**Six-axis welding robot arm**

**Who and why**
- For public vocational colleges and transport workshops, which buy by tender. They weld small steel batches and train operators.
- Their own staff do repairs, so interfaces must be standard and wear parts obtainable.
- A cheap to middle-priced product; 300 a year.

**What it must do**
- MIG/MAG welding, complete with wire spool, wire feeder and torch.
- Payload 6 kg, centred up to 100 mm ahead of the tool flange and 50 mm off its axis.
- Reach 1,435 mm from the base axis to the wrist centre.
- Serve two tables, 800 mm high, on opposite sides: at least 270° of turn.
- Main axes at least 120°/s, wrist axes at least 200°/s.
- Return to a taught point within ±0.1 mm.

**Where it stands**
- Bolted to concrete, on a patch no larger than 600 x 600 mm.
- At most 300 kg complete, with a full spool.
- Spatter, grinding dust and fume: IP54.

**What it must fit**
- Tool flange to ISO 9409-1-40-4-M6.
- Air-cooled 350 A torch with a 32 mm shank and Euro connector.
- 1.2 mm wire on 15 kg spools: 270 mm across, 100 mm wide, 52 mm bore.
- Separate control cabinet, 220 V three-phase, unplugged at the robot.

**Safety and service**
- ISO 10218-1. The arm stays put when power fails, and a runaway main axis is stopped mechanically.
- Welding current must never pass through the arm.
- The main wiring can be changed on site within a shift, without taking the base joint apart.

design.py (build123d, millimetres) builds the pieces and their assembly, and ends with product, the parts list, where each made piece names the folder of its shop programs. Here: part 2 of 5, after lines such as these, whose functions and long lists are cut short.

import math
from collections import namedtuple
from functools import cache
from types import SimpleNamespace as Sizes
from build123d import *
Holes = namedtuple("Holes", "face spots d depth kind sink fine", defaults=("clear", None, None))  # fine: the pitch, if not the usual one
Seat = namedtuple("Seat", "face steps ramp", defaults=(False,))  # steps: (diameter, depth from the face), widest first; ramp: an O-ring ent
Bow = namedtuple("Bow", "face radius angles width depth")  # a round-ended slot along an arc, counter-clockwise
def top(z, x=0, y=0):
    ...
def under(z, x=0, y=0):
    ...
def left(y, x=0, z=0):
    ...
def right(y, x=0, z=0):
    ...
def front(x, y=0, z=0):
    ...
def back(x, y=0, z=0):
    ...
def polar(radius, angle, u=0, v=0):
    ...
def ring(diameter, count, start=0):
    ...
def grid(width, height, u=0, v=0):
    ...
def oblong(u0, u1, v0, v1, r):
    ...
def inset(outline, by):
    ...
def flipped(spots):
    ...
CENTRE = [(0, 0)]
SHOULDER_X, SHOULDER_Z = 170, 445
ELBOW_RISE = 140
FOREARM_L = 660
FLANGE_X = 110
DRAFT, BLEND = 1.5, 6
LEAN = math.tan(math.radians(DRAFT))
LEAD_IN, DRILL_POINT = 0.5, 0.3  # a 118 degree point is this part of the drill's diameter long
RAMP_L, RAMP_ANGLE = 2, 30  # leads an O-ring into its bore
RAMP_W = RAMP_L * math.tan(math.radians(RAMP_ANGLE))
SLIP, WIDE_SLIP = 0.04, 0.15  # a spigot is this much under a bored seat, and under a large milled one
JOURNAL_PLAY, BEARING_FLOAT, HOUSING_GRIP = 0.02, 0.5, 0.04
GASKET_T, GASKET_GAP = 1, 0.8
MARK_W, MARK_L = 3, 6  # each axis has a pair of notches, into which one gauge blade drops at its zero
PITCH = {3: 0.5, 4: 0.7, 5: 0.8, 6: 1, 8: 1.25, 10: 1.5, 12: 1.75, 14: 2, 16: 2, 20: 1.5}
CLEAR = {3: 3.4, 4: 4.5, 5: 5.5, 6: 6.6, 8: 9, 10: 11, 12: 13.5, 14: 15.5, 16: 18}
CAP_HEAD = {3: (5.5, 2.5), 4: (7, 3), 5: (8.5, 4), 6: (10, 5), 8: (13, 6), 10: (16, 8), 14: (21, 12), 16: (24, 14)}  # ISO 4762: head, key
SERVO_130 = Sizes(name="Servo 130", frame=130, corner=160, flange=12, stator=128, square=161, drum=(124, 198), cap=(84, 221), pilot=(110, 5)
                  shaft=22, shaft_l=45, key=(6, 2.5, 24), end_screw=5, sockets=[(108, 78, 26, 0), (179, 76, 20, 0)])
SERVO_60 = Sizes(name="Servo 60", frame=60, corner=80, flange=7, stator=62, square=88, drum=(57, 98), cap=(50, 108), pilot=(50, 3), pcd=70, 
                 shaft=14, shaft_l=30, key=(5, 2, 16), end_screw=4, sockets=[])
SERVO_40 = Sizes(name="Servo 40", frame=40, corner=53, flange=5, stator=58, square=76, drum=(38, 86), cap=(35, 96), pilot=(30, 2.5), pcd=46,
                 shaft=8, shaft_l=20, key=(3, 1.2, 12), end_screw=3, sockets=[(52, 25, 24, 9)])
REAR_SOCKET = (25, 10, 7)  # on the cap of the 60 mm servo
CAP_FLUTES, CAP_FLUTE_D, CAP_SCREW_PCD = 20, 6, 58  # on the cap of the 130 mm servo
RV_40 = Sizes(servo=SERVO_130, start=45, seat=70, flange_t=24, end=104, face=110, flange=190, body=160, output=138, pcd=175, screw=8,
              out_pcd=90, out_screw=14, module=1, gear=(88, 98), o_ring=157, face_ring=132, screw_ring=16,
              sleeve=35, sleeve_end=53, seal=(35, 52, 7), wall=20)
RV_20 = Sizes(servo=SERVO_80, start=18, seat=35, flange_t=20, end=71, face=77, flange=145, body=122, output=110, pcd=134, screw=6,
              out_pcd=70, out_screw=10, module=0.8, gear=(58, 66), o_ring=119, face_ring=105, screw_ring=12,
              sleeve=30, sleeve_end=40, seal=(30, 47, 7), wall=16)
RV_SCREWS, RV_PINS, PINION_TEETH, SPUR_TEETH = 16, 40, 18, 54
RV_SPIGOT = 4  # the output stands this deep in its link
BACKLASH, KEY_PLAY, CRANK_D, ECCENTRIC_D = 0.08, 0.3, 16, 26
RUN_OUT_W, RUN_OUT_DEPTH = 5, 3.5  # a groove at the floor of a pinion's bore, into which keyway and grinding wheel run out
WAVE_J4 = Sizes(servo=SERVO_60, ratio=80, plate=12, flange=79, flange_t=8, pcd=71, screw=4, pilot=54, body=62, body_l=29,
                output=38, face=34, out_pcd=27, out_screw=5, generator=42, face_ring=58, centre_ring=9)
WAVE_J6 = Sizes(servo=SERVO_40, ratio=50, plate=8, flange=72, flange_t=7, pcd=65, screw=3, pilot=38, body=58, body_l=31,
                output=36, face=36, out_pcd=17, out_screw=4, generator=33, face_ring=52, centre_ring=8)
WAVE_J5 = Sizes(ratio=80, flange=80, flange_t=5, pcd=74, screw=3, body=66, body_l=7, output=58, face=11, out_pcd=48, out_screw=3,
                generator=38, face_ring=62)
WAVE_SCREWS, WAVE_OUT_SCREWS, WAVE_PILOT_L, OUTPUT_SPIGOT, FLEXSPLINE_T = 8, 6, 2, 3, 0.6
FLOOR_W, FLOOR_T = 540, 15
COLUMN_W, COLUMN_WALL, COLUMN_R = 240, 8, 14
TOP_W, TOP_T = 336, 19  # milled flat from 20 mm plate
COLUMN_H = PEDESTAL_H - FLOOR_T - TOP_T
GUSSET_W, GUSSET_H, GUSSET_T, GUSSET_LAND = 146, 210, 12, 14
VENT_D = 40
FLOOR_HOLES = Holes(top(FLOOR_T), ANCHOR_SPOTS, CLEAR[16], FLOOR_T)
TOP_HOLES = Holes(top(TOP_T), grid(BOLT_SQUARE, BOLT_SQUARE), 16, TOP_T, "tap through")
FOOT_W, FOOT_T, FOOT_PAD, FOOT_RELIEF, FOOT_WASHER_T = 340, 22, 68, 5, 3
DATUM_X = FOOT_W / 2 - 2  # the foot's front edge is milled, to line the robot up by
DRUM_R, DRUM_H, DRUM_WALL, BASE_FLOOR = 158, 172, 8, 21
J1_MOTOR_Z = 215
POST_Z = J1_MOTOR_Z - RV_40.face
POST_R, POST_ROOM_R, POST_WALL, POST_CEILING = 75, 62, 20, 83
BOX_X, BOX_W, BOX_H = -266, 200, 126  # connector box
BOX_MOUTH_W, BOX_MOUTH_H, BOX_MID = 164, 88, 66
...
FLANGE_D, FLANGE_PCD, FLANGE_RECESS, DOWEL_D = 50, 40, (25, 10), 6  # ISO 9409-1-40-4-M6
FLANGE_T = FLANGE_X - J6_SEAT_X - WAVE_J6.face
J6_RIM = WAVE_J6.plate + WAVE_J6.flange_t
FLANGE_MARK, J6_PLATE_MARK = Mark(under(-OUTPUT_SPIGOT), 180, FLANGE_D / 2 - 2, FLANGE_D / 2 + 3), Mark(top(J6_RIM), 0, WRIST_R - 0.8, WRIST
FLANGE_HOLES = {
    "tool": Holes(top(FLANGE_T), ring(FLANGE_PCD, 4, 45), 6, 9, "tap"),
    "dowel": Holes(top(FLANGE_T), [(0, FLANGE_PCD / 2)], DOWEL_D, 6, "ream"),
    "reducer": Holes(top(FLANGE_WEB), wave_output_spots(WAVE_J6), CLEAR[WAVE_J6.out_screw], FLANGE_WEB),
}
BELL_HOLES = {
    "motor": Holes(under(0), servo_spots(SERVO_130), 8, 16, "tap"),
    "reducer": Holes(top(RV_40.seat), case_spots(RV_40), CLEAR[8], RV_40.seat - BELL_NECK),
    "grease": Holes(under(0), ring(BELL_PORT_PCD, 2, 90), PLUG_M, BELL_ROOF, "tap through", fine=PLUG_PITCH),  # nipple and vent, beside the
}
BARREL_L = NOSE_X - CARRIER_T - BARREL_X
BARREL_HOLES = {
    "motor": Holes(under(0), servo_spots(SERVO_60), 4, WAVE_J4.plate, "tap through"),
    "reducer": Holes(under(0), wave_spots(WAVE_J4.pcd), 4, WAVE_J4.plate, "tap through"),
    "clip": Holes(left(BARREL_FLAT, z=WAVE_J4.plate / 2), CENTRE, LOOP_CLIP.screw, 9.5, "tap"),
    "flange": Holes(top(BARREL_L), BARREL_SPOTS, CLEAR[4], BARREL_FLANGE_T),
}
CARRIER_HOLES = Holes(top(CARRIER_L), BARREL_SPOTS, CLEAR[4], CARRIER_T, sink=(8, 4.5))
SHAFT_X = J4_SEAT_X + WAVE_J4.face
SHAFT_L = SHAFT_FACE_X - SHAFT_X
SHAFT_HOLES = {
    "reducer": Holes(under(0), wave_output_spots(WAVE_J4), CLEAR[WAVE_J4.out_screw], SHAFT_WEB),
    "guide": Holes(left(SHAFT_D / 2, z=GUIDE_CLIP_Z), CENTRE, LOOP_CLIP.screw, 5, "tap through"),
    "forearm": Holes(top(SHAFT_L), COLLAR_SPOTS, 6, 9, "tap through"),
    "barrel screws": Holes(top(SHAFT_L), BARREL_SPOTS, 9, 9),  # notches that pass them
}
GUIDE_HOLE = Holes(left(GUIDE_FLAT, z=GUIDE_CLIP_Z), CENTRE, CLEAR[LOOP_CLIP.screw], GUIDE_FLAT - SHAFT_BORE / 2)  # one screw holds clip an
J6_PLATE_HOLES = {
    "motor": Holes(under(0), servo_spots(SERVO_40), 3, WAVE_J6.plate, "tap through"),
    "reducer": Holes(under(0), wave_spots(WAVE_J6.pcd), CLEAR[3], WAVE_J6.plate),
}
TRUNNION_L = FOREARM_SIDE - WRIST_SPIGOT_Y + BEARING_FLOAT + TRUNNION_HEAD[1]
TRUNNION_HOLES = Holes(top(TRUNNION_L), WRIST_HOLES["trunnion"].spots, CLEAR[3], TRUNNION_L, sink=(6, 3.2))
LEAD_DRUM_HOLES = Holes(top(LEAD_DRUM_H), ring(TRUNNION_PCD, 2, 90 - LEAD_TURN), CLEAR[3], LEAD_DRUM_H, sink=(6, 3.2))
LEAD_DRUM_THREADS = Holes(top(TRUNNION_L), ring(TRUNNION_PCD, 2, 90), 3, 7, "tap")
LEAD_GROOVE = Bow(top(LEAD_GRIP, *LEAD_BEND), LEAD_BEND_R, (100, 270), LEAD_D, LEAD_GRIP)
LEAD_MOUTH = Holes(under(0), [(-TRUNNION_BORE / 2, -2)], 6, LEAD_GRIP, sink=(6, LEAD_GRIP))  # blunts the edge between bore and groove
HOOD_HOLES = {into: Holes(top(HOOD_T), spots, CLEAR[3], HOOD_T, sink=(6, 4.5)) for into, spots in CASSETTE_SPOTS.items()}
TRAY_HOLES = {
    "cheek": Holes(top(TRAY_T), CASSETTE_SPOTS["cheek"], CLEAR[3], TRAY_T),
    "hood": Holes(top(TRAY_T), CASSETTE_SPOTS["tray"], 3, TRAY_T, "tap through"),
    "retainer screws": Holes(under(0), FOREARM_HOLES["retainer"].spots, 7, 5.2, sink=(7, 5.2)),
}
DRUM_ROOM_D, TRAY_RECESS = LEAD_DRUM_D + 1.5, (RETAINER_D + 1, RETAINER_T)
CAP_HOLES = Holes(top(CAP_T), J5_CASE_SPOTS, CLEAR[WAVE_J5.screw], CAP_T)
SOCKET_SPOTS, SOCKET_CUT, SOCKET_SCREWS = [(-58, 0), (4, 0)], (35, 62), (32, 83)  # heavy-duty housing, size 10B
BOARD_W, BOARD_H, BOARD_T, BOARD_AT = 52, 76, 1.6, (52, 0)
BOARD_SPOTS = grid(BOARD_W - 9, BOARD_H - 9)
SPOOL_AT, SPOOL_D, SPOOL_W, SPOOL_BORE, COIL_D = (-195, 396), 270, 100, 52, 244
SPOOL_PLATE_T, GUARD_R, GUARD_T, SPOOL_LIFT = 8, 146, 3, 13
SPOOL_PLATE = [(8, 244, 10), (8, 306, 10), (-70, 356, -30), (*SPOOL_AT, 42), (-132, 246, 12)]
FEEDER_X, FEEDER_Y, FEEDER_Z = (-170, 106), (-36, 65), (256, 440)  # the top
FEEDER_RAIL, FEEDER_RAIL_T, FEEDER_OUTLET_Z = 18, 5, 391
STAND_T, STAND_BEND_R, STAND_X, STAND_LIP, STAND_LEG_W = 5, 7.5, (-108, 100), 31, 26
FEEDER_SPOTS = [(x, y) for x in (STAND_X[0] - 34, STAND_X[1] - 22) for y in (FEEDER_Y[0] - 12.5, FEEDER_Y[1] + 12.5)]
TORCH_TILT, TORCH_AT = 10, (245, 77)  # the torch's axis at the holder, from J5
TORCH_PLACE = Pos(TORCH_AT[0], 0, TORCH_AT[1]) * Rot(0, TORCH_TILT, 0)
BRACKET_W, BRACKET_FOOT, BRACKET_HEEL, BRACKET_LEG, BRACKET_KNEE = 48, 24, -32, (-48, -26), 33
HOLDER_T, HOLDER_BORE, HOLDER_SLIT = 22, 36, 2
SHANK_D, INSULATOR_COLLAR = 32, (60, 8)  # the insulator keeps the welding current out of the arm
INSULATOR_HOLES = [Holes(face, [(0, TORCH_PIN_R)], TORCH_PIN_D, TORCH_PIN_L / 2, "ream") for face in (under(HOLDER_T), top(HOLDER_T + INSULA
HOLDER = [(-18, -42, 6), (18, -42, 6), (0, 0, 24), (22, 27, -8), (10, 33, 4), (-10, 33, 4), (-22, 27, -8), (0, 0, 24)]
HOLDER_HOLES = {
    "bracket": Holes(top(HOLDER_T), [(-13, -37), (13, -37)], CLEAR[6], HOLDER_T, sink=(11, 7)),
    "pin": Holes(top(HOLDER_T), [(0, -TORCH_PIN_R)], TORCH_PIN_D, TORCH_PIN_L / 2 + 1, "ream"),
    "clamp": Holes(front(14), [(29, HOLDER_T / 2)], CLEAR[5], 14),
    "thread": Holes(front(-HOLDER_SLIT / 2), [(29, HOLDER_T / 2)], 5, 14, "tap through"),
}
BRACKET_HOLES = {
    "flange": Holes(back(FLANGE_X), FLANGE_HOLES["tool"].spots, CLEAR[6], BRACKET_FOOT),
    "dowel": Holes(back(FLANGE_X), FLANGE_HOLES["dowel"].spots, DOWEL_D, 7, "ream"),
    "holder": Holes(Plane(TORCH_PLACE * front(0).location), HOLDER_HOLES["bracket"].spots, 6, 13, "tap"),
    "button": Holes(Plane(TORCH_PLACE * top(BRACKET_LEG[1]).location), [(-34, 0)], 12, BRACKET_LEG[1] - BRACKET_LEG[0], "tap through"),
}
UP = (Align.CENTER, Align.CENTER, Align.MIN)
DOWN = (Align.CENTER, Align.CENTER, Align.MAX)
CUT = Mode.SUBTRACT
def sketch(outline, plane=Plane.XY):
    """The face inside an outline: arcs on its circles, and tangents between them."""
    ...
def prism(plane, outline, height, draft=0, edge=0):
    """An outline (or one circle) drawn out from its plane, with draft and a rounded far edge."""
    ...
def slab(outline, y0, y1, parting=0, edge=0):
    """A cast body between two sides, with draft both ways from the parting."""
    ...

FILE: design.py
def turned(profile, place=Plane.XY, arc=360):
    """A body of revolution about the place's z. A profile point is (radius, z), or (radius, z, c): chamfered by c, or rounded if c is negative."""
    with BuildPart() as body:
        with BuildSketch(Plane.XZ) as half:
            Polygon(*[point[:2] for point in profile], align=None)
            for r, z, c in (point for point in profile if len(point) == 3):
                corner = half.vertices().sort_by_distance((r, z))[0]
                chamfer(corner, c) if c > 0 else fillet(corner, -c)
        revolve(axis=Axis.Z, revolution_arc=arc)
    return place * body.part


def rod(place, d, z0, z1, bore=0):
    return turned([(bore / 2, z0), (d / 2, z0), (d / 2, z1), (bore / 2, z1)], place)


def bowed(bow):
    start, end = bow.angles
    with BuildPart() as body:
        with BuildSketch(bow.face):
            with BuildLine(mode=Mode.PRIVATE):
                middle = CenterArc((0, 0), bow.radius, start, end - start)
            SlotArc(middle, bow.width)
        extrude(amount=bow.depth, dir=-bow.face.z_dir)
    return body.part


def blend(body, shape, radius):
    """Adds a shape to the body that is being built, and rounds the corners where the two meet."""
    add(shape)
    fillet(body.edges(Select.NEW), radius)


def pitch(holes):
    return holes.fine or PITCH.get(holes.d, 0)


def tap_drill(holes):
    return round(holes.d - pitch(holes) + 0.01, 1)


def drilled_depth(holes):
    """How deep the drill's full diameter goes under a blind thread or a reamed hole."""
    return holes.depth + {"tap": 2 * pitch(holes), "ream": 1}.get(holes.kind, 0)


def drill(*groups):
    """Cuts groups of holes in the part that is being built."""
    for holes in groups:
        with Locations([holes.face * Pos(u, v) for u, v in holes.spots]):
            Cylinder(holes.d / 2, holes.depth, align=DOWN, mode=CUT)
            if holes.kind == "tap":
                Cylinder(tap_drill(holes) / 2, drilled_depth(holes), align=DOWN, mode=CUT)
            if holes.kind == "blind":
                with Locations((0, 0, -holes.depth)):
                    Cone(0, holes.d / 2, DRILL_POINT * holes.d, align=DOWN, mode=CUT)
            if holes.sink:
                Cylinder(holes.sink[0] / 2, holes.sink[1], align=DOWN, mode=CUT)


def bore(*seats):
    """Cuts stepped seats, each step with its lead-in, in the part that is being built."""
    for seat in seats:
        profile, mouth = [(0, 0)], 0
        for d, depth in seat.steps:
            wide, long = (RAMP_W, RAMP_L) if seat.ramp and d == seat.steps[-1][0] else (LEAD_IN, LEAD_IN)
            profile += [(d / 2 + wide, -mouth), (d / 2, -mouth - long), (d / 2, -depth)]
            mouth = depth
        add(turned(profile + [(0, -mouth)], seat.face), mode=CUT)


def mark_line(mark):
    """The middle of a notch, from its mouth to the centre of its round floor."""
    return [polar(r, mark.angle) for r in (mark.mouth, mark.floor + math.copysign(MARK_W / 2, mark.mouth - mark.floor))]


def notch(*marks):
    """Cuts zero marks in the part that is being built."""
    for mark in marks:
        add(prism(mark.face, [(u, v, MARK_W / 2) for u, v in mark_line(mark)], -MARK_L), mode=CUT)


def gear_sketch(module, teeth, plane):
    """Involute spur gear, 20 degrees, with a tooth on x."""
    pitch_r = module * teeth / 2
    base_r, root_r, tip_r = pitch_r * math.cos(math.radians(20)), pitch_r - 1.25 * module, pitch_r + module

    def flank(r, middle, side):
        roll = [math.tan(a) - a for a in (math.radians(20), math.acos(min(base_r / r, 1)))]
        return polar(r, middle + side * math.degrees((math.pi * module - 2 * BACKLASH) / (4 * pitch_r) + roll[0] - roll[1]))

    foot_r = max(base_r, root_r)
    with BuildSketch(plane) as gear:
        with BuildLine():
            for middle in (360 * k / teeth for k in range(teeth)):
                for side in (-1, 1):
                    ThreePointArc(*[flank(r, middle, side) for r in (foot_r, pitch_r, tip_r)])
                    if foot_r > root_r:
                        Line(flank(root_r, middle, side), flank(foot_r, middle, side))
                Line(flank(tip_r, middle, -1), flank(tip_r, middle, 1))
                Line(flank(root_r, middle, 1), flank(root_r, middle + 360 / teeth, -1))
        make_face()
    return gear.sketch


# ================================================================ castings: the outer body, the cored room, then the machining
@cache
def base_body():
    half, lean = FOOT_W / 2, (DRUM_H - FOOT_T) * math.tan(math.radians(1.2))
    with BuildPart() as body:
        add(turned([(0, -FOOT_T), (DRUM_R + lean, -FOOT_T), (DRUM_R + lean, FOOT_T), (DRUM_R, DRUM_H), (0, DRUM_H)]))
        blend(body, prism(top(-FOOT_RELIEF), oblong(BOX_X - 12, -110, -BOX_W / 2, BOX_W / 2, 8), BOX_H + FOOT_RELIEF, DRAFT, 4), BLEND)
        split(bisect_by=top(FOOT_RELIEF))
        add(prism(top(FOOT_RELIEF), oblong(-half, half, -half, half, 14), FOOT_T - FOOT_RELIEF, DRAFT, 3))
        for u, v in grid(FOOT_W - FOOT_PAD, FOOT_W - FOOT_PAD):
            add(prism(top(FOOT_RELIEF, u, v), oblong(-FOOT_PAD / 2, FOOT_PAD / 2, -FOOT_PAD / 2, FOOT_PAD / 2, 14), -FOOT_RELIEF, DRAFT))
        add(turned([(0, FOOT_T - 4), (half - 3.5, FOOT_T - 4), (half - 3.5, FOOT_T), (DRUM_R + lean + 0.5, FOOT_T, -5), (DRUM_R, 2 * FOOT_T), (0, 2 * FOOT_T)]))
        add(prism(top(FOOT_RELIEF), oblong(-DRAIN_RIB - 2, DRAIN_RIB + 2, DRUM_R - 5, half, 5), DRAIN_Z + DRAIN_RIB - FOOT_RELIEF, DRAFT, 3))
        blend(body, prism(top(BOX_H - 1), inset(J1_STOP, (BOX_H - 1 - J1_STOP_Z) * LEAN), DRUM_H - BOX_H + 1, DRAFT, 1), 4)
    return body.part


def chamber_r(z):
    """The drum's inside follows its outside."""
    return DRUM_R - DRUM_WALL + 0.02 * (DRUM_H - z)


@cache
def base_room():
    """The ring-shaped chamber of the harness loop, and the connector box."""
    with BuildPart() as room:
        add(turned([(0, POST_Z + RV_SPIGOT), (POST_R, POST_Z + RV_SPIGOT), (POST_R, BASE_FLOOR, -6),
                    (chamber_r(BASE_FLOOR), BASE_FLOOR, -6), (chamber_r(DRUM_H + 5), DRUM_H + 5), (0, DRUM_H + 5)]))
        add(prism(back(-110, z=BOX_MID), oblong(-BOX_MOUTH_W / 2, BOX_MOUTH_W / 2, -BOX_MOUTH_H / 2, BOX_MOUTH_H / 2, 12), -110 - BOX_X + 20))
        add(prism(top(BASE_FLOOR - 1), [(*polar(LOOP_R - TRUNK_CLIP.reach, BASE_CLIP_ANGLE), 12)], BASE_CLIP_Z - BASE_FLOOR + 1, 10), mode=CUT)
        add(prism(top(BASE_EARTH_Z), [(*BASE_EARTH_AT, EARTH_BOSS_R)], BASE_FLOOR - 1 - BASE_EARTH_Z, -10), mode=CUT)
        add(prism(top(BASE_FLOOR - 1), oblong(-DRAIN_RIB, DRAIN_RIB, DRAIN_Y, FOOT_W / 2, 8), DRAIN_Z + DRAIN_RIB - BASE_FLOOR + 1, 10, 5), mode=CUT)
    return room.part


def base_hollow():
    """The inside of the post, open below, where the reducer's screws go in."""
    with BuildPart() as hollow:
        add(turned([(0, 0), (POST_ROOM_R + 3, 0), (POST_ROOM_R, POST_CEILING, -4), (0, POST_CEILING)]))
        add(prism(top(FOOT_RELIEF), oblong(-DRAIN_RIB, DRAIN_RIB, DRAIN_Y - DRAIN_RIB, POST_R + 9, 12), POST_CEILING, -DRAFT), mode=CUT)
    return hollow.part


def make_base():
    with BuildPart() as base:
        add(base_body())
        add([base_room(), base_hollow()], mode=CUT)
        split(bisect_by=front(BOX_X))
        split(bisect_by=back(DATUM_X))
        bore(BASE_SEAT)
        drill(*BASE_HOLES.values(), *DRAIN, *J1_BUFFERS)
        notch(BASE_MARK)
    return base.part


def stop_shoulder(arm, side, y):
    """What backs a J2 buffer, from y outward."""
    half, seat = BUFFER_D / 2 + 3, ARM_FLANK + BUFFER_H
    outline = oblong(J2_STOP_AT - half, J2_STOP_AT + half, *sorted((side * seat, side * (seat + J2_STOP_T))), 4)
    return prism(arm.offset(-y), inset(outline, (J2_STOP_Y - y) * LEAN), y - J2_STOP_Y + half, DRAFT, 2)


def buttress_side():
    return prism(right(0), BUTTRESS, BUTTRESS_D[1] / 2, DRAFT)


@cache
def turret_body():
    with BuildPart() as buttress:
        add(buttress_side())
        add(turned([(BUTTRESS_D[0] / 2, DECK_Z - 2), (BUTTRESS_D[1] / 2 + 9, DECK_Z - 2), (BUTTRESS_D[1] / 2 + 9, DECK_Z), (BUTTRESS_D[1] / 2, DECK_Z, -8),
                    (BUTTRESS_D[1] / 2, SHOULDER_Z), (BUTTRESS_D[0] / 2, SHOULDER_Z)]), mode=Mode.INTERSECT)
        split(bisect_by=right(PILLAR_RIGHT + PILLAR_WALL - 2))
    with BuildPart() as wing:  # flares from the pillar round the J1 motor
        add(prism(right(0), WING_SIDE, -SPOOL_PAD_Y, DRAFT))
        add(prism(top(SKIRT_Z), WING_PLAN, SHOULDER_Z), mode=Mode.INTERSECT)
        flank = wing.faces().sort_by(SortBy.AREA)[-1]
        fillet([edge for edge in flank.edges() if abs((edge % 0.5).Z) < 0.99], 7)
    with BuildPart() as head:
        add(prism(right(0), [(SHOULDER_X, SHOULDER_Z, HEAD_R + 1)], -HEAD_LEFT, DRAFT, 8))
        add(prism(right(0), [(SHOULDER_X, SHOULDER_Z, HEAD_R + 1)], -HEAD_RIGHT, DRAFT))
    with BuildPart() as eye:
        add(slab(EYE, *EYE_Y, edge=3))
        add([prism(right(y), EYE_HOLE, y, 4) for y in EYE_Y], mode=CUT)
    with BuildPart() as front_stop:
        add(stop_shoulder(*J2_STOPS[1], PILLAR_RIGHT + 2))
        add(prism(J2_STOPS[1][0].offset(-PILLAR_RIGHT - 2), J2_STRUT, PILLAR_RIGHT - J2_STOP_Y + 8, DRAFT, 3))
    with BuildPart() as body:
        add(slab(PILLAR, PILLAR_RIGHT, PILLAR_LEFT, edge=7))
        blend(body, head.part, BLEND)
        add(wing.part)
        blend(body, turned([(0, SKIRT_Z), (DRUM_R, SKIRT_Z), (DRUM_R, DECK_Z, -9), (0, DECK_Z)]), BLEND)
        blend(body, slab(J1_LUG, -J1_LUG_W / 2, J1_LUG_W / 2, edge=5), BLEND)
        blend(body, eye.part, 4)
        add(prism(right(DRUM_R - 6), ZERO_PAD, -8, 10, 1.5))
        add([buttress.part, stop_shoulder(*J2_STOPS[0], J2_STOP_Y + BUFFER_D / 2 + 1)])
        add(front_stop.part)
        add(prism(right(SPOOL_PAD_Y - 12), SPOOL_PAD, -12, DRAFT))
        add(turned([(0, 0), (RECESS_D / 2, 0), (RECESS_D / 2, 4), (RECESS_D / 2 + 2, 70), (0, 70)], TURRET_SEATS["J2 motor"].face), mode=CUT)
    return body.part


@cache
def turret_well():
    """The inside of pillar and wing, open toward the J1 motor and through the window in front."""
    wall, inside = TURRET_WALL, PILLAR_RIGHT + PILLAR_WALL + 8
    plan = [(243, inside, 8), (243, 41, 8), (60, 97, 8), (60, inside, 8)]
    side = [(191, DECK_Z + 60, 60), (243, 351, 8), (104, 338, 21), (48, 330, 8), (48, DECK_Z + 8, 8)]
    with BuildPart() as well:
        add(prism(top(SHOULDER_Z), plan, DECK_Z - SHOULDER_Z, edge=7))
        add(prism(right(SPOOL_PAD_Y), inset(side, -0.5), 2 * SPOOL_PAD_Y), mode=Mode.INTERSECT)
        add(prism(front(225), PILLAR_WINDOW, 50))
        add(turned([(0, HEAD_RIGHT), (HEAD_R + 2, HEAD_RIGHT), (HEAD_R + 2, HEAD_LEFT - 8), (RECESS_D / 2 + wall, HEAD_LEFT + 3),
                    (RECESS_D / 2 + wall, SPOOL_PAD_Y), (0, SPOOL_PAD_Y)], left(0, SHOULDER_X, SHOULDER_Z)), mode=CUT)
        split(bisect_by=top(DECK_Z))
    return well.part


@cache
def turret_underside():
    """The ribbed hollow under the deck, where the harness branches."""
    seat_z, roof = J1_MOTOR_Z - BELL_NECK, DECK_Z - DECK_T
    with BuildPart() as room:
        add(turned([(0, SKIRT_Z - 5), (DRUM_R - DRUM_WALL, SKIRT_Z - 5), (DRUM_R - DRUM_WALL, roof, -5), (HEAD_R - 4, roof, -5), (HEAD_R - 4, seat_z), (0, seat_z)]))
        for angle in DECK_RIB_ANGLES:
            add(prism(top(roof + 1).rotated((0, 0, angle)), oblong(80, DRUM_R + 9, -DECK_RIB_T / 2 - 1, DECK_RIB_T / 2 + 1, 5), DECK_RIB_Z - roof - 1, 2, 3), mode=CUT)
        add(bowed(HATCH))
        low, high = TURRET_EARTH_Z
        add(prism(top(high), [(*polar(r, TURRET_EARTH_ANGLE), EARTH_BOSS_R) for r in (HEAD_R - 12, TURRET_EARTH_R)], low - high, 4, 3), mode=CUT)
    return room.part


def turret_grease_room():
    flange = right(J2_MOTOR_Y, SHOULDER_X, SHOULDER_Z)
    with BuildPart() as room:
        add(turned([(0, RV_40.wall), (HEAD_ROOM_D / 2, RV_40.wall, -6), (HEAD_ROOM_D / 2, RV_40.start, -6), (0, RV_40.start)], flange))
        for u, v in servo_spots(SERVO_130):  # bosses keep the motor's threads blind
            add(prism(flange.offset(RV_40.wall - 1), [(u, v, 10)], 6, 10, 2), mode=CUT)
    return room.part


def turret_bell_relief():
    seat = TURRET_SEATS["J1 bell"]
    with BuildPart() as relief:
        add(rod(seat.face, BELL_D + 3, J1_MOTOR_Z - BELL_NECK - DECK_Z - 3, -seat.steps[0][1]))
        add(rod(Pos(0, -BELL_PORT_PCD / 2, J1_MOTOR_Z + 4) * Rot(0, 0, -NIPPLE_TURN) * Rot(45, 0, 0), NIPPLE_SCOOP_D, 0, 30))
    return relief.part


def make_turret():
    with BuildPart() as turret:
        add(turret_body())
        for room in (turret_well(), turret_underside(), turret_grease_room(), turret_bell_relief(), bowed(HATCH_SEAT)):
            add(room, mode=CUT)
        bore(*TURRET_SEATS.values())
        drill(*TURRET_HOLES.values(), *J2_BUFFERS, *J2_PORT)
        notch(*TURRET_MARKS)
    return turret.part


def arm_body(stock=0):
    """stock: what is left on the floors of the step and of the two screw pockets."""
    with BuildPart() as body:
        add(slab(ARM, ARM_RIGHT, ARM_LEFT, ARM_MID, ARM_EDGE))
        add(slab(ARM_BUMP, ARM_MID - 6, ARM_MID + 20, ARM_MID, 4))
        add(prism(left(ARM_LEFT - 3), [(*polar(ARM_PAD_AT, ARM_MARKS[0].angle), ARM_PAD_R)], ARM_PAD_H + 3, 5, 1))
        add(turned([(0, stock), (ARM_STEP_R, stock), (ARM_STEP_R, 4), (ARM_STEP_R + 1, 30), (0, 30)], ARM_SEATS["J3"].face), mode=CUT)
        add(prism(left(ARM_LEFT, *J3_BUMPER), STOP_POST, BUMPER_H, DRAFT, 1))
        for joint, d in HUB_POCKET_D.items():
            add(turned([(0, stock), (d / 2, stock), (d / 2, 7), (d / 2 + 1.5, 40), (0, 40)], ARM_HOLES[joint].face), mode=CUT)
    return body.part

@cache
def arm_room():
    depth = ARM_LEFT - ARM_RIGHT
    with BuildPart() as room:
        add(prism(right(ARM_LEFT - ARM_WALL), inset(ARM, ARM_WALL + 0.5), depth - 2 * ARM_WALL))
        fillet(room.faces().filter_by(Axis.Y).edges(), 4)
        split(bisect_by=back(ARM_ROOM_END))
        add(rod(right(ARM_LEFT), RV_40.output + 8, 0, depth), mode=CUT)
        for u, v in ARM_HOLES["clip"].spots:  # posts for screws
            add(rod(right(ARM_LEFT, u, v), 18, 0, depth), mode=CUT)
        for window in ARM_WINDOWS:
            add(prism(right(ARM_MID), inset(window, -1), -depth, DRAFT))
        add(prism(right(ARM_MID), inset(ARM_WINDOWS[1], -1), depth, DRAFT))  # the upper window goes right through
    return room.part


def make_lower_arm():
    with BuildPart() as arm:
        add(arm_body())
        add(arm_room(), mode=CUT)
        bore(*ARM_SEATS.values())
        drill(*ARM_HOLES.values())
        notch(*ARM_MARKS)
    return arm.part


@cache
def elbow_body():
    with BuildPart() as lugs:
        for arm, outline in zip(J3_STOPS, J3_LUGS):
            add(prism(arm, inset(outline, (ARM_LEFT + BUMPER_H) * LEAN), -LUG_Y, DRAFT, 1))
        add(prism(ELBOW_SEATS["J3 reducer"].face.offset(-2), [(0, 0, LUG_ROOM_R)], 20, -DRAFT), mode=CUT)
    with BuildPart() as body:
        add(prism(right(0), inset(ELBOW, -2), -ELBOW_LEFT - 14, DRAFT))
        add(prism(right(0), inset(ELBOW, -2), -ELBOW_RIGHT, DRAFT, 10))
        blend(body, turned([(0, 8), (38, 8), (NOSE_R, 68, -30), (NOSE_R, NOSE_X), (0, NOSE_X)], front(0, z=ELBOW_RISE) * Rot(0, 0, 90)), 8)
        blend(body, slab(KEEL, -KEEL_W / 2, KEEL_W / 2, edge=5), BLEND)
        split(bisect_by=right(ELBOW_LEFT))
        add(prism(right(0), [(0, 0, J3_BOSS_R)], RV_20.seat - J3_MOTOR_Y, DRAFT))
        add(prism(right(0), [(0, 0, J3_BOSS_R)], -14, 45))
        add(slab([(*polar(at, EAR_ANGLE), EAR_R) for at in EAR_AT], *EAR_Y, edge=3))
        add(lugs.part)
        add(prism(right(0), RIM_BEAD, 0.5 - ELBOW_LEFT, DRAFT, 4))
        add(prism(top(FEEDER_PAD_Z), FEEDER_PAD, -8))
        add(prism(GLAND_FACE, GLAND_BOSS, -50, -3))
    return body.part


@cache
def elbow_room():
    with BuildPart() as room:
        add(prism(right(ELBOW_LEFT + 5), inset(ELBOW, ELBOW_WALL), ELBOW_LEFT + 5 - ELBOW_RIGHT - ELBOW_WALL, edge=5))
        add(turned([(0, 15), (33, 15), (NOSE_ROOM_R, 72, -24), (NOSE_ROOM_R, NOSE_X - 34, -5), (0, NOSE_X - 34)], front(0, z=ELBOW_RISE) * Rot(0, 0, 90)))
        add(rod(right(J3_MOTOR_Y), 2 * J3_BOSS_R - 8, 0, 40), mode=CUT)  # the J3 motor's wall
        for u, v in LID_SPOTS:
            add(prism(right(ELBOW_LEFT + 5), [(u, v, LID_BOSS_R + 1)], 26, edge=4), mode=CUT)
        for (u, v, r), outward in (*ELBOW_LEDGES, ELBOW_EARTH):
            add(prism(right(PLUG_PLATE_Y + LEDGE_FACE[1]), [(u, v, r), (*polar(2 * r, outward, u, v), r + 1)], LEDGE_T, edge=4), mode=CUT)
        for u, v in FEEDER_PAD_SPOTS:
            add(rod(top(FEEDER_PAD_Z, u, v), 20, -ELBOW_HOLES["feeder"].depth, 0), mode=CUT)
    return room.part


def make_elbow_housing():
    with BuildPart() as housing:
        add(elbow_body())
        add(elbow_room(), mode=CUT)
        bore(*ELBOW_SEATS.values())
        drill(*ELBOW_HOLES.values(), *J3_PORT)
        notch(*ELBOW_MARKS)
    return housing.part


def lid_form(wall):
    """The elbow cover's outside, or its inside a wall's thickness further in. The rim lies on y = 0."""
    with BuildPart() as form:
        add(prism(right(0), inset(ELBOW, wall), wall - LID_H, 2))
        split(bisect_by=Plane((0, LID_H, LID_CREASE_Z), z_dir=(0, *polar(-1, LID_SLOPE))).offset(wall))
        crown = [face for face in form.faces() if face.normal_at().Y > 0.5]
        fillet(crown[0].edges().filter_by(lambda edge: edge in crown[1].edges()), 30 - wall)
        crown = [edge for face in form.faces() if face.normal_at().Y > 0.5 for edge in face.edges()]
        fillet([edge for edge in crown if crown.count(edge) == 1], LID_EDGE - wall)
        u, v, r = LID_BULGE
        add(turned([(0, 0), (r - wall / 4, 0), (r - wall / 4 - 2 * LID_BULGE_H, LID_BULGE_H, -12), (0, LID_BULGE_H)], left(LID_H - wall, u, v)))
    return form.part


def dished(outside, inside, spots, boss_r, height):
    """A cover as cast: the outside less the inside, with a boss for each screw."""
    with BuildPart() as hollow:
        add(inside)
        for u, v in spots:
            add(prism(right(0), [(u, v, boss_r)], -height, -2), mode=CUT)
    with BuildPart() as cover:
        add(outside)
        add(hollow.part, mode=CUT)
    return cover.part


def elbow_cover_body():
    return dished(lid_form(0), lid_form(LID_WALL), LID_SPOTS, LID_BOSS_R + 0.5, LID_H)


def make_elbow_cover():
    with BuildPart() as cover:
        add(elbow_cover_body())
        drill(LID_HOLES)
    return cover.part


def cover_form(wall):
    return prism(right(0), inset(COVER, wall), wall - COVER_H, 3, COVER_EDGE - wall)


def side_cover_body():
    return dished(cover_form(0), cover_form(COVER_WALL), COVER_SPOTS, COVER_BOSS_R, COVER_H)


def make_side_cover():
    with BuildPart() as cover:
        add(side_cover_body())
        with BuildSketch(right(0)), Locations(*COVER_SPOTS):
            Circle(COVER_LAND_D / 2)
        extrude(amount=COVER_GAP)
        add(rod(left(0, FOREARM_L), COVER_RELIEF[0], 0, COVER_RELIEF[1]), mode=CUT)
        drill(COVER_HOLES)
    return cover.part


@cache
def forearm_body():
    with BuildPart() as flute:
        add(prism(front(FLUTE_X[0]), oblong(FLUTE_AT, 70, FLUTE_AT, 70, 9), FLUTE_X[1] - FLUTE_X[0]))
        fillet(flute.faces().filter_by(Axis.X).edges(), 8)
    with BuildPart() as body:
        add(turned([(0, COLLAR_X[0]), (COLLAR_R, COLLAR_X[0]), (COLLAR_R, COLLAR_X[1], -4), (SCREW_FACE_R, COLLAR_X[1]), (SCREW_FACE_R, COLLAR_X[1] + 3),
                    (NECK_R[0], COLLAR_X[1] + 3, -2.5), (NECK_R[1], NECK_END - 14), (30, NECK_END + 10), (0, NECK_END + 10)], front(0) * Rot(0, 0, 90)))
        for quarter in range(4):
            add(flute.part.rotate(Axis.X, 90 * quarter), mode=CUT)
        add(slab(FOREARM, -FOREARM_SIDE, FOREARM_SIDE))
    return body.part


def fork_gap():
    return prism(top(-70), oblong(FORK_X, FOREARM_L + 80, -FORK_GAP / 2, FORK_GAP / 2, 8), 140)


@cache
def forearm_room():
    with BuildPart() as room:
        add(prism(right(FOREARM_ROOM_Y[1]), FOREARM_ROOM, FOREARM_ROOM_Y[1] - FOREARM_ROOM_Y[0]))
        fillet(room.faces().filter_by(Axis.Y).edges(), 4)
        for u, v in COVER_SPOTS:
            add(prism(right(-FOREARM_SIDE), [(u, v, COVER_BOSS_R)], -15, edge=3), mode=CUT)
        add(turned([(0, COLLAR_X[0]), (NECK_BORE[0] / 2, COLLAR_X[0]), (NECK_BORE[0] / 2, NECK_END - 14), (NECK_BORE[1] / 2, NECK_END - 4),
                    (NECK_BORE[1] / 2, NECK_END + 20), (0, NECK_END + 20)], front(0)))
        add(prism(right(0), FOREARM_MOUTH, FOREARM_SIDE + 4))
        add(prism(right(0), MOTOR_WINDOW, -FOREARM_SIDE - 4))
        add(prism(right(0), BELT_WINDOW, -FOREARM_SIDE - 4))
    return room.part


def make_forearm():
    with BuildPart() as forearm:
        add(forearm_body())
        add([forearm_room(), fork_gap()], mode=CUT)
        add(prism(right(FOREARM_SIDE), MOTOR_POCKET, FOREARM_SIDE - J5_MOTOR_Y), mode=CUT)
        bore(*FOREARM_SEATS.values())
        drill(*FOREARM_HOLES.values())
        notch(*FOREARM_MARKS)
    return forearm.part


@cache
def wrist_outside():
    with BuildPart() as body:
        add(turned([(0, WRIST_X[0] - 1), (WRIST_R - 4, WRIST_X[0] + 2, -16), (WRIST_R, 36), (WRIST_R, WRIST_X[1]), (0, WRIST_X[1])], front(0) * Rot(0, 0, 90)))
        add(slab([(0, 0, WRIST_BOSS_R)], -WRIST_SIDE, WRIST_SIDE))
    return body.part


def wrist_room():
    return turned([(0, WRIST_X[0] + WRIST_WALL), (WRIST_ROOM_R - 1, WRIST_X[0] + WRIST_WALL, -10), (WRIST_ROOM_R, WRIST_X[1] + 50), (0, WRIST_X[1] + 50)], front(0))


def make_wrist_body():
    with BuildPart() as wrist:
        add(wrist_outside())
        add(wrist_room(), mode=CUT)
        bore(*WRIST_SEATS.values())
        drill(*WRIST_HOLES.values())
        notch(WRIST_MARK)
    return wrist.part


# ================================================================ pedestal and sheet pieces
def plate(outline, thickness, holes=(), windows=()):
    """A flat blank on z = 0. holes: (spots, diameter)."""
    with BuildPart() as blank:
        with BuildSketch() as face:
            add(sketch(outline))
            for window in windows:
                add(sketch(window), mode=CUT)
            for spots, d in holes:
                with Locations(*spots):
                    Circle(d / 2, mode=CUT)
        extrude(face.sketch, thickness, dir=(0, 0, 1))
    return blank.part


def centred(width, height, r, u=0, v=0):
    return oblong(u - width / 2, u + width / 2, v - height / 2, v + height / 2, r)


def make_floor_plate():
    return plate(centred(FLOOR_W, FLOOR_W, 8), FLOOR_T, [(FLOOR_HOLES.spots, FLOOR_HOLES.d)])


def make_column():
    tube = centred(COLUMN_W, COLUMN_W, COLUMN_R)
    return plate(tube, COLUMN_H, windows=[inset(tube, COLUMN_WALL)])


def make_gusset():
    with BuildPart() as gusset:
        with BuildSketch():  # the inner corner is snipped, to clear the column's weld
            Polygon((GUSSET_LAND, 0), (GUSSET_W, 0), (GUSSET_W, GUSSET_LAND), (GUSSET_LAND, GUSSET_H), (0, GUSSET_H), (0, GUSSET_LAND), align=None)
        extrude(amount=GUSSET_T)
    return gusset.part


def make_top_plate():
    with BuildPart() as top_plate:
        add(plate(centred(TOP_W, TOP_W, 14), TOP_T, [(CENTRE, VENT_D)]))
        drill(TOP_HOLES)
    return top_plate.part


def socket_screw_spots():
    return [spot for u, v in SOCKET_SPOTS for spot in grid(*SOCKET_SCREWS, u, v)]


def standoff_spots():
    return [(BOARD_AT[0] + u, BOARD_AT[1] + v) for u, v in BOARD_SPOTS]


PANEL_HOLES = {
    "sockets": Holes(top(PANEL_T), socket_screw_spots(), 4, PANEL_T, "tap through"),
    "board": Holes(top(PANEL_T), standoff_spots(), 3, PANEL_T, "tap through"),
}


def make_connector_plate():
    with BuildPart() as panel:
        add(plate(centred(PANEL_W, PANEL_H, 6), PANEL_T, [(PANEL_SPOTS, CLEAR[5])], [centred(*SOCKET_CUT, 3, u, v) for u, v in SOCKET_SPOTS]))
        drill(*PANEL_HOLES.values())
    return panel.part


def gasket(outline, width, spots, boss_r, hole, thickness=GASKET_T):
    with BuildPart() as seal:
        with BuildSketch() as face:
            add(sketch(outline))
            add(sketch(inset(outline, width)), mode=CUT)
            with Locations(*spots):
                Circle(boss_r)
                Circle(hole / 2, mode=CUT)
        extrude(face.sketch, thickness, dir=(0, 0, 1))
    return seal.part


def make_connector_gasket():
    return gasket(centred(PANEL_W - 10, PANEL_H - 10, 10), 4, PANEL_SPOTS, 5.5, CLEAR[5])


def hatch_cover(thickness):
    with BuildPart() as cover:
        add(bowed(Bow(top(thickness), HATCH_R, HATCH_ANGLES, GLAND_PLATE_W, thickness)))
        drill(HATCH_SCREWS)
    return cover.part


def make_gland_plate():
    with BuildPart() as gland_plate:
        add(hatch_cover(GLAND_PLATE_T))
        drill(*GLAND_PLATE_HOLES.values())
    return gland_plate.part


def make_hatch_gasket():
    with BuildPart() as seal:
        add(hatch_cover(GASKET_T))
        add(bowed(HATCH._replace(face=top(GASKET_T))), mode=CUT)
    return seal.part


def make_elbow_gasket():
    return gasket(ELBOW, ELBOW_WALL, LID_SPOTS, LID_BOSS_R + 1, CLEAR[5])


def make_side_gasket():
    return gasket(COVER, COVER_WALL, COVER_SPOTS, COVER_BOSS_R, COVER_LAND_D + 0.5, FOAM_T)


def make_plug_plate():
    """Its windows are the panel cut-outs of Micro-Fit 3.0 plug housings with mounting ears."""
    windows = [centred(3 * pins + 5, 8, 0.5, PLATE_PLUG_X, z) for z, pins in PLATE_PLUGS.values()]
    return plate(PLUG_PLATE, PLUG_PLATE_T, [(flipped(ELBOW_HOLES["plug plate"].spots), CLEAR[4])], windows)


def make_spool_bracket():
    return plate(SPOOL_PLATE, SPOOL_PLATE_T, [(SPOOL_PAD_SPOTS, CLEAR[8]), ([SPOOL_AT], CLEAR[14])])


STAND_H = FEEDER_Z[0] - FEEDER_PAD_Z
STAND_Y = (FEEDER_Y[0] - FEEDER_RAIL, FEEDER_Y[1] + FEEDER_RAIL)
STAND_WAIST = (STAND_X[0] - 22, -56)  # the rear leg is narrow between these
STAND_WEB_W, STAND_BAR = 60, 18  # the web is narrow, and only a bar at each end is as wide as the feeder
STAND_TAIL = STAND_X[0] - 46
STAND_HOLES = Holes(top(STAND_H), FEEDER_SPOTS, 5, STAND_T, "tap through")
# A tongue reaches out behind the feeder, where a clip takes the supply lines' weight and twist off their plugs.
TONGUE = [(-142, 70, 8), (-266, 120, 26), (-142, 0, 8)]
TONGUE_HOLE = Holes(top(STAND_H), [(-254, 120)], SUPPLY_CLIP.screw, STAND_T, "tap through")


def notches(x0, x1, width):
    """What is cut from both edges of a strip, to leave it this wide."""
    return [oblong(x0, x1, y0, y1, 4) for y0, y1 in ((width / 2, 100), (-100, -width / 2))]


def make_feeder_bracket():
    t, (rear, fore), h = STAND_T, STAND_X, STAND_H
    lip = fore - STAND_LIP
    with BuildPart() as bracket:
        with BuildSketch(right(STAND_Y[1])) as section:
            Polygon((STAND_TAIL, h - t), (rear, h - t), (rear, 0), (fore, 0), (fore, h), (lip, h), (lip, h - t), (fore - t, h - t), (fore - t, t), (rear + t, t),
                    (rear + t, h), (STAND_TAIL, h), align=None)
            inner = [(rear, h - t), (fore - t, h - t), (fore - t, t), (rear + t, t)]
            outer = [(rear, 0), (fore, 0), (fore, h), (rear + t, h)]
            for corners, r in ((inner, STAND_BEND_R), (outer, STAND_BEND_R + t)):
                fillet([section.vertices().sort_by_distance(corner)[0] for corner in corners], r)
        extrude(amount=STAND_Y[1] - STAND_Y[0])
        for span, width, z1 in ((STAND_WAIST, STAND_LEG_W, h), ((rear, fore + 9), STAND_WEB_W, h / 2), ((lip + STAND_BAR, fore + 9), STAND_WEB_W, h)):
            add([prism(top(0), bite, z1) for bite in notches(*span, width)], mode=CUT)
        add(prism(top(h - t), TONGUE, t))
        drill(STAND_HOLES, TONGUE_HOLE, Holes(top(t), FEEDER_PAD_SPOTS, CLEAR[8], t))
    return bracket.part


# ================================================================ turned pieces: the outside and the bore, each from the low end up
def stepped(steps, z=0):
    """A bore's profile from its low mouth up, each step with its lead-in."""
    profile = []
    for d, end in steps:
        profile, z = profile + [(d / 2, z, LEAD_IN), (d / 2, end)], end
    return profile


def keyway_end(servo):
    return servo.shaft_l - RUN_OUT_W


def pinion_profile(rv):
    servo, start, (low, high) = rv.servo, rv.servo.pilot[1] + 2, rv.gear
    tip, neck = rv.module * (PINION_TEETH / 2 + 1), rv.module * (PINION_TEETH / 2 - 1.5)
    outside = [(rv.sleeve / 2, start, LEAD_IN), (rv.sleeve / 2, rv.sleeve_end - 4), (rv.sleeve / 2 - 1.5, rv.sleeve_end), (neck, rv.sleeve_end),
               (neck, low - 1), (tip, low - 1), (tip, high + 1, LEAD_IN)]
    hole, groove = CLEAR[servo.end_screw] / 2, servo.shaft / 2 + RUN_OUT_DEPTH
    return outside, [(servo.shaft / 2, start, LEAD_IN), (servo.shaft / 2, keyway_end(servo)), (groove, keyway_end(servo)), (groove, servo.shaft_l),
                     (hole, servo.shaft_l), (hole, high + 1)]


def spigot(d, play=SLIP):
    return (d - play) / 2


MOTOR_STEPS = TURRET_SEATS["J2 motor"].steps
BEARING_Z, COLLAR_Z = J4_BEARING_X - SHAFT_X, SHAFT_L - SHAFT_HOLES["forearm"].depth
JOURNAL_END = BEARING_Z + J4_BEARING[2] + BEARING_FLOAT
CARRIER_SHOULDER = J4_BEARING_X - NOSE_X + CARRIER_L
J4_JOURNAL, J5_JOURNAL = (spigot(size[0], JOURNAL_PLAY) for size in (J4_BEARING, J5_BEARING))
J4_HOUSING = (J4_BEARING[1] - HOUSING_GRIP) / 2  # P7, as the carrier is aluminium
CAP_MOUTH = CAP_T - CAP_LIP - INPUT_BEARING[2]
PROFILES = {
    "Motor bell": (
        [(BELL_D / 2 - 1, 0, 1), (BELL_D / 2 - 1, BELL_NECK - 22), (spigot(BELL_D, WIDE_SLIP), BELL_NECK - 20), (spigot(BELL_D, WIDE_SLIP), BELL_NECK),
         (RV_40.flange / 2, BELL_NECK, LEAD_IN), (RV_40.flange / 2, RV_40.seat, LEAD_IN)],
        stepped([*MOTOR_STEPS[:2], (MOTOR_STEPS[2][0], BELL_ROOF)])
        + [(BELL_ROOM_D / 2, BELL_ROOF), (BELL_ROOM_D / 2, RV_40.start - 1), (RV_40.body / 2, RV_40.start - 1), (RV_40.body / 2, RV_40.seat - RAMP_L),
           (RV_40.body / 2 + RAMP_W, RV_40.seat)]),
    "Large pinion": pinion_profile(RV_40),
    "Small pinion": pinion_profile(RV_20),
    "J4 barrel": (
        [(BARREL_D / 2 - 1, 0, 1), (BARREL_D / 2 - 1, BARREL_L - 26), (spigot(BARREL_D, WIDE_SLIP), BARREL_L - 24),
         (spigot(BARREL_D, WIDE_SLIP), BARREL_L - BARREL_FLANGE_T), (BARREL_FLANGE / 2, BARREL_L - BARREL_FLANGE_T, LEAD_IN), (BARREL_FLANGE / 2, BARREL_L, LEAD_IN)],
        stepped([(SERVO_60.pilot[0], WAVE_J4.plate - 3)]) + [(WAVE_J4.pilot / 2, WAVE_J4.plate - 3), (WAVE_J4.pilot / 2, WAVE_J4.plate, LEAD_IN),
                                                             (BARREL_BORE / 2, WAVE_J4.plate), (BARREL_BORE / 2, BARREL_L, LEAD_IN)]),
    "Bearing carrier": (
        [(spigot(BARREL_BORE), 0, 1), (spigot(BARREL_BORE), CARRIER_L - CARRIER_T), (BARREL_FLANGE / 2, CARRIER_L - CARRIER_T, LEAD_IN),
         (BARREL_FLANGE / 2, CARRIER_L, LEAD_IN)],
        stepped([(J4_BEARING[1] - 5, CARRIER_SHOULDER)]) + [(J4_HOUSING, CARRIER_SHOULDER), (J4_HOUSING, CARRIER_L - J4_SEAL[2], LEAD_IN),
                                                            (J4_SEAL[1] / 2, CARRIER_L - J4_SEAL[2]), (J4_SEAL[1] / 2, CARRIER_L, 1)]),
    "J4 shaft": (
        [(SHAFT_D / 2, -OUTPUT_SPIGOT, LEAD_IN), (SHAFT_D / 2, BEARING_Z - 2), (J4_JOURNAL, BEARING_Z - 2, 1), (J4_JOURNAL, JOURNAL_END),
         (J4_BEARING[0] / 2 + 2.5, JOURNAL_END), (J4_SEAL[0] / 2, JOURNAL_END + 3.5), (J4_SEAL[0] / 2, COLLAR_Z),
         (spigot(SHAFT_FLANGE, WIDE_SLIP), COLLAR_Z, LEAD_IN), (spigot(SHAFT_FLANGE, WIDE_SLIP), SHAFT_L, 1)],
        stepped([(WAVE_J4.output, 0)], -OUTPUT_SPIGOT) + [(0, 0), (0, SHAFT_WEB), (SHAFT_BORE / 2, SHAFT_WEB), (SHAFT_BORE / 2, SHAFT_L, 1)]),
    "Guide drum": (
        [(GUIDE_D / 2, GUIDE_Z[0], 1.5), (GUIDE_D / 2, GUIDE_Z[1], LEAD_IN)],
        stepped([(GUIDE_D - 2 * GUIDE_WALL, GUIDE_HUB_Z), (SHAFT_D + WIDE_SLIP, GUIDE_Z[1])], GUIDE_Z[0])),
    "Trunnion": (
        [(J5_JOURNAL, 0, LEAD_IN), (J5_JOURNAL, TRUNNION_L - TRUNNION_HEAD[1]),
         (TRUNNION_HEAD[0] / 2, TRUNNION_L - TRUNNION_HEAD[1]), (TRUNNION_HEAD[0] / 2, TRUNNION_L, LEAD_IN)],
        [(TRUNNION_BORE / 2, 0, LEAD_IN), (TRUNNION_BORE / 2, TRUNNION_L, LEAD_IN)]),
    "Lead drum": (
        [(TRUNNION_HEAD[0] / 2, 0), (TRUNNION_HEAD[0] / 2, LEAD_DRUM_H, LEAD_IN)],
        [(TRUNNION_BORE / 2, 0), (TRUNNION_BORE / 2, LEAD_DRUM_H)]),
    "Input cap": (
        [(INPUT_BOSS_D / 2, CAP_MOUTH, LEAD_IN), (INPUT_BOSS_D / 2, -CAP_SPIGOT), (spigot(WAVE_J5.output), -CAP_SPIGOT, LEAD_IN), (spigot(WAVE_J5.output), 0),
         (WAVE_J5.flange / 2, 0), (WAVE_J5.flange / 2, CAP_T, 0.3)],
        stepped([(INPUT_BEARING[1], CAP_T - CAP_LIP)], CAP_MOUTH) + [(CAP_BORE / 2, CAP_T - CAP_LIP), (CAP_BORE / 2, CAP_T)]),
    "J6 motor plate": (
        [(spigot(J6_SPIGOT_D), -2.5, LEAD_IN), (spigot(J6_SPIGOT_D), 0), (WRIST_R, 0), (WRIST_R, J6_RIM, LEAD_IN)],
        stepped([(SERVO_40.corner + 1, 0), (SERVO_40.pilot[0], WAVE_J6.plate - 3)], -2.5)
        + [(WAVE_J6.pilot / 2, WAVE_J6.plate - 3), (WAVE_J6.pilot / 2, WAVE_J6.plate, LEAD_IN), (WAVE_J6.flange / 2 + 0.25, WAVE_J6.plate),
           (WAVE_J6.flange / 2 + 0.25, J6_RIM, LEAD_IN)]),

    "Torch insulator": (
        [(spigot(HOLDER_BORE), -INSULATOR_COLLAR[1], LEAD_IN), (spigot(HOLDER_BORE), HOLDER_T), (INSULATOR_COLLAR[0] / 2, HOLDER_T),
         (INSULATOR_COLLAR[0] / 2, HOLDER_T + INSULATOR_COLLAR[1])],
        [((SHANK_D + SLIP) / 2, -INSULATOR_COLLAR[1], LEAD_IN), ((SHANK_D + SLIP) / 2, HOLDER_T + INSULATOR_COLLAR[1], LEAD_IN)]),
    "Tool flange": (
        [(FLANGE_D / 2, -OUTPUT_SPIGOT, LEAD_IN), (FLANGE_D / 2, FLANGE_T, LEAD_IN)],
        stepped([(WAVE_J6.output, 0)], -OUTPUT_SPIGOT) + [(0, 0), (0, FLANGE_T - FLANGE_RECESS[1]), (FLANGE_RECESS[0] / 2, FLANGE_T - FLANGE_RECESS[1]),
                                                          (FLANGE_RECESS[0] / 2, FLANGE_T, LEAD_IN)]),
}


def turned_piece(name, *holes, marks=()):
    outside, inside = PROFILES[name]
    with BuildPart() as piece:
        add(turned(outside + inside[::-1]))
        drill(*holes)
        notch(*marks)
    return piece.part


def key_span(servo):
    return servo.pilot[1] + 4, servo.pilot[1] + 4 + servo.key[2]


def keyway(servo, z0, z1, play=KEY_PLAY):
    """A DIN 6885 key, or with play its keyway, along z on the +x side."""
    with BuildPart() as key:
        with Locations((0, 0, z0)):
            Box(servo.shaft / 2 + servo.key[1] + play, servo.key[0], z1 - z0, align=(Align.MIN, Align.CENTER, Align.MIN))
    return key.part


def pinion(name, rv):
    with BuildPart() as gaps:
        add(rod(top(0), rv.sleeve, rv.gear[0] - 1, rv.gear[1] + 1))
        extrude(gear_sketch(rv.module, PINION_TEETH, top(0)), rv.face, dir=(0, 0, 1), mode=CUT)
    with BuildPart() as piece:
        add(turned_piece(name))
        add([gaps.part, keyway(rv.servo, 0, keyway_end(rv.servo))], mode=CUT)
    return piece.part


def make_large_pinion():
    return pinion("Large pinion", RV_40)


def make_small_pinion():
    return pinion("Small pinion", RV_20)


def make_motor_bell():
    return turned_piece("Motor bell", *BELL_HOLES.values())


def make_j4_barrel():
    with BuildPart() as barrel:
        add(turned_piece("J4 barrel", *BARREL_HOLES.values()))
        add(prism(right(BARREL_FLAT), BARREL_WINDOW, -BARREL_D / 2), mode=CUT)
    return barrel.part


def make_barrel_liner():
    with BuildPart() as liner:
        add(rod(top(0), BARREL_BORE, WAVE_J4.plate + 1, NOSE_X - CARRIER_L - BARREL_X - 0.5, BARREL_BORE - 2 * LINER_T))
        add(prism(right(BARREL_FLAT), BARREL_WINDOW, -BARREL_D / 2), mode=CUT)
    return liner.part


def make_guide_drum():
    with BuildPart() as drum:
        add(turned_piece("Guide drum", GUIDE_HOLE))
        add([prism(right(GUIDE_NOTCH_FLOOR), GUIDE_NOTCH, -GUIDE_D), prism(right(GUIDE_FLAT), GUIDE_PAD, -GUIDE_D)], mode=CUT)
    return drum.part


def make_bearing_carrier():
    return turned_piece("Bearing carrier", CARRIER_HOLES)


def make_j4_shaft():
    with BuildPart() as shaft:
        add(turned_piece("J4 shaft", *SHAFT_HOLES.values()))
        add(prism(front(0), SHAFT_WINDOW, SHAFT_D), mode=CUT)
    return shaft.part


def make_trunnion():
    return turned_piece("Trunnion", TRUNNION_HOLES, LEAD_DRUM_THREADS)


def make_lead_drum():
    with BuildPart() as drum:
        add(turned_piece("Lead drum", LEAD_DRUM_HOLES, LEAD_MOUTH))
        add(bowed(LEAD_GROOVE), mode=CUT)
    return drum.part


def make_input_cap():
    return turned_piece("Input cap", CAP_HOLES)


def make_j6_motor_plate():
    return turned_piece("J6 motor plate", *J6_PLATE_HOLES.values(), marks=[J6_PLATE_MARK])


def make_torch_insulator():
    return turned_piece("Torch insulator", *INSULATOR_HOLES)


def make_tool_flange():
    return turned_piece("Tool flange", *FLANGE_HOLES.values(), marks=[FLANGE_MARK])


J5_PLATE_HOLES = Holes(top(MOTOR_PLATE_T), servo_spots(SERVO_40), 3, MOTOR_PLATE_T, "tap through")


def make_j5_motor_plate():
    with BuildPart() as motor_plate:
        add(plate(MOTOR_PLATE, MOTOR_PLATE_T, [(CENTRE, SERVO_40.pilot[0] + 0.4)]))
        with BuildSketch():  # the slots take up the belt
            with Locations(*MOTOR_PLATE_SPOTS):
                SlotCenterToCenter(2 * BELT_TAKE_UP, CLEAR[4])
        extrude(amount=MOTOR_PLATE_T, mode=CUT)
        drill(J5_PLATE_HOLES)
    return motor_plate.part


def make_bearing_retainer():
    with BuildPart() as retainer:
        add(rod(top(0), RETAINER_D, 0, RETAINER_T, J5_BEARING[1] - 3))
        drill(Holes(top(RETAINER_T), FOREARM_HOLES["retainer"].spots, CLEAR[3], RETAINER_T))
    return retainer.part


# ================================================================ milled pieces
def make_cassette_tray():
    with BuildPart() as tray:
        add(plate(CASSETTE, TRAY_T, [(CENTRE, DRUM_ROOM_D)]))
        add([rod(top(0), TRAY_RECESS[0], 0, TRAY_RECESS[1]), bowed(TRAY_CURL), prism(top(0), TRAY_GROOVE, LEAD_GRIP)], mode=CUT)
        drill(*TRAY_HOLES.values())
    return tray.part


def make_cassette_hood():
    with BuildPart() as hood:
        add(plate(CASSETTE, HOOD_T, [(CENTRE, DRUM_ROOM_D)]))
        chamfer(hood.faces().sort_by(Axis.Z)[-1].outer_wire().edges(), HOOD_EDGE)
        for room in HOOD_ROOMS:
            add(prism(top(0), room, HOOD_ROOM_H), mode=CUT)
        add(bowed(HOOD_CURL), mode=CUT)
        drill(*HOOD_HOLES.values())
    return hood.part


def leg_circle(x, z, r):
    """A circle of the torch bracket's outline, given along and across the torch's axis."""
    point = (TORCH_PLACE * Pos(x, 0, z)).position
    return point.X, point.Z, r


def leg_bend(x, across, r):
    """The circle at x from J5 whose centre lies so far across the torch's axis."""
    tilt = math.radians(TORCH_TILT)
    return x, TORCH_AT[1] + (across + (TORCH_AT[0] - x) * math.sin(tilt)) / math.cos(tilt), r


def bracket_outline(face_x):
    sole = FLANGE_X + BRACKET_FOOT
    return [(face_x + 2, BRACKET_HEEL + 2, 2), (sole - 2, BRACKET_HEEL + 2, 2), leg_bend(sole + 10, BRACKET_LEG[0] - 10, -10),
            leg_circle(-1, BRACKET_LEG[0] + 1, 1), leg_circle(-1, BRACKET_LEG[1] - 1, 1), leg_bend(face_x + BRACKET_KNEE, BRACKET_LEG[1] - BRACKET_KNEE, BRACKET_KNEE)]


def make_torch_bracket():
    with BuildPart() as bracket:
        add(prism(right(BRACKET_W / 2), bracket_outline(FLANGE_X - OUTPUT_SPIGOT), BRACKET_W))
        split(bisect_by=front(FLANGE_X))
        add(turned([(0, 0), (spigot(FLANGE_RECESS[0]), 0), (spigot(FLANGE_RECESS[0]), OUTPUT_SPIGOT), (0, OUTPUT_SPIGOT)], back(FLANGE_X)))
        drill(*BRACKET_HOLES.values())
    return bracket.part


def make_torch_holder():
    with BuildPart() as holder:
        add(plate(HOLDER, HOLDER_T))
        bore(Seat(top(HOLDER_T), [(HOLDER_BORE, HOLDER_T)]))
        Box(HOLDER_SLIT, 50, HOLDER_T, align=(Align.CENTER, Align.MIN, Align.MIN), mode=CUT)
        drill(*HOLDER_HOLES.values())
    return holder.part


# ================================================================ bought drives (the motor's flange on z = 0, its shaft along +z)
def rotor_profile(servo, gap=0):
    """Shaft, magnets, brake disc and code disc; with a gap, the room that they turn in."""
    shaft, core, disc = servo.shaft / 2 + gap / 10, 0.24 * servo.frame + gap, 0.3 * servo.frame + gap
    profile = [(0, -servo.drum[1] - gap), (shaft, -servo.drum[1] - gap)]
    for r, rear, fore in ((core, servo.square + 6, servo.square + 4), (disc, servo.square - 4, servo.square - 7), (core, servo.stator - 10, servo.flange + 8)):
        profile += [(shaft, -rear - gap), (r, -rear - gap), (r, gap - fore), (shaft, gap - fore)]
    return profile + [(shaft, servo.shaft_l, LEAD_IN), (0, servo.shaft_l)]


def servo_section(servo, section):
    """The stator housing, the brake or the encoder of a servo."""
    fore, rear = {"stator": (servo.pilot[1], -servo.stator), "brake": (-servo.stator, -servo.square), "encoder": (-servo.square, -2 * servo.cap[1])}[section]
    relief = CAP_HEAD[servo.screw][0] + 1.5
    with BuildPart() as case:
        with BuildSketch(under(0)):
            Rectangle(servo.frame, servo.frame)
            Circle(servo.corner / 2, mode=Mode.INTERSECT)
        extrude(amount=servo.square)
        with BuildSketch(under(-servo.flange)):  # the corners are relieved for the screws
            with PolarLocations(servo.pcd / 2 + relief, 4, 45):
                SlotCenterToCenter(2 * relief, relief)
        extrude(amount=servo.square, mode=CUT)
        add(turned([(0, -servo.cap[1]), (servo.cap[0] / 2, -servo.cap[1], -servo.frame / 16), (servo.cap[0] / 2, -servo.drum[1]),
                    (servo.drum[0] / 2, -servo.drum[1], servo.frame / 40), (servo.drum[0] / 2, -servo.square), (0, -servo.square)]))
        if servo is SERVO_130:  # its cap is fluted, and held by four screws
            with Locations(under(-servo.drum[1] - 2)), PolarLocations(servo.cap[0] / 2 + CAP_FLUTE_D / 6, CAP_FLUTES):
                Cylinder(CAP_FLUTE_D / 2, servo.cap[1], align=UP, mode=CUT)
            add([under(-servo.cap[1]) * Pos(u, v, -2) * cap_screw(4, 6) for u, v in ring(CAP_SCREW_PCD, 4, 45)])
        add(rod(top(0), servo.pilot[0] - SLIP, 0, servo.pilot[1]))
        for behind, mouth, width, length in servo.sockets:
            with Locations(front(0, z=-behind)):
                Box(width, length, mouth, align=UP) if length else Cylinder(width / 2, mouth, align=UP)
        if not servo.sockets:
            with Locations(under(-servo.cap[1])):
                Box(*REAR_SOCKET, align=UP)
        drill(Holes(top(0), servo_spots(servo), CLEAR[servo.screw], servo.flange))
        add(turned(rotor_profile(servo, 0.4)), mode=CUT)
        add(rod(top(0), 2 * servo.corner, rear, fore), mode=Mode.INTERSECT)
    return case.part


def end_hole(servo):
    return Holes(top(servo.shaft_l), CENTRE, servo.end_screw, 2.6 * servo.end_screw, "tap")
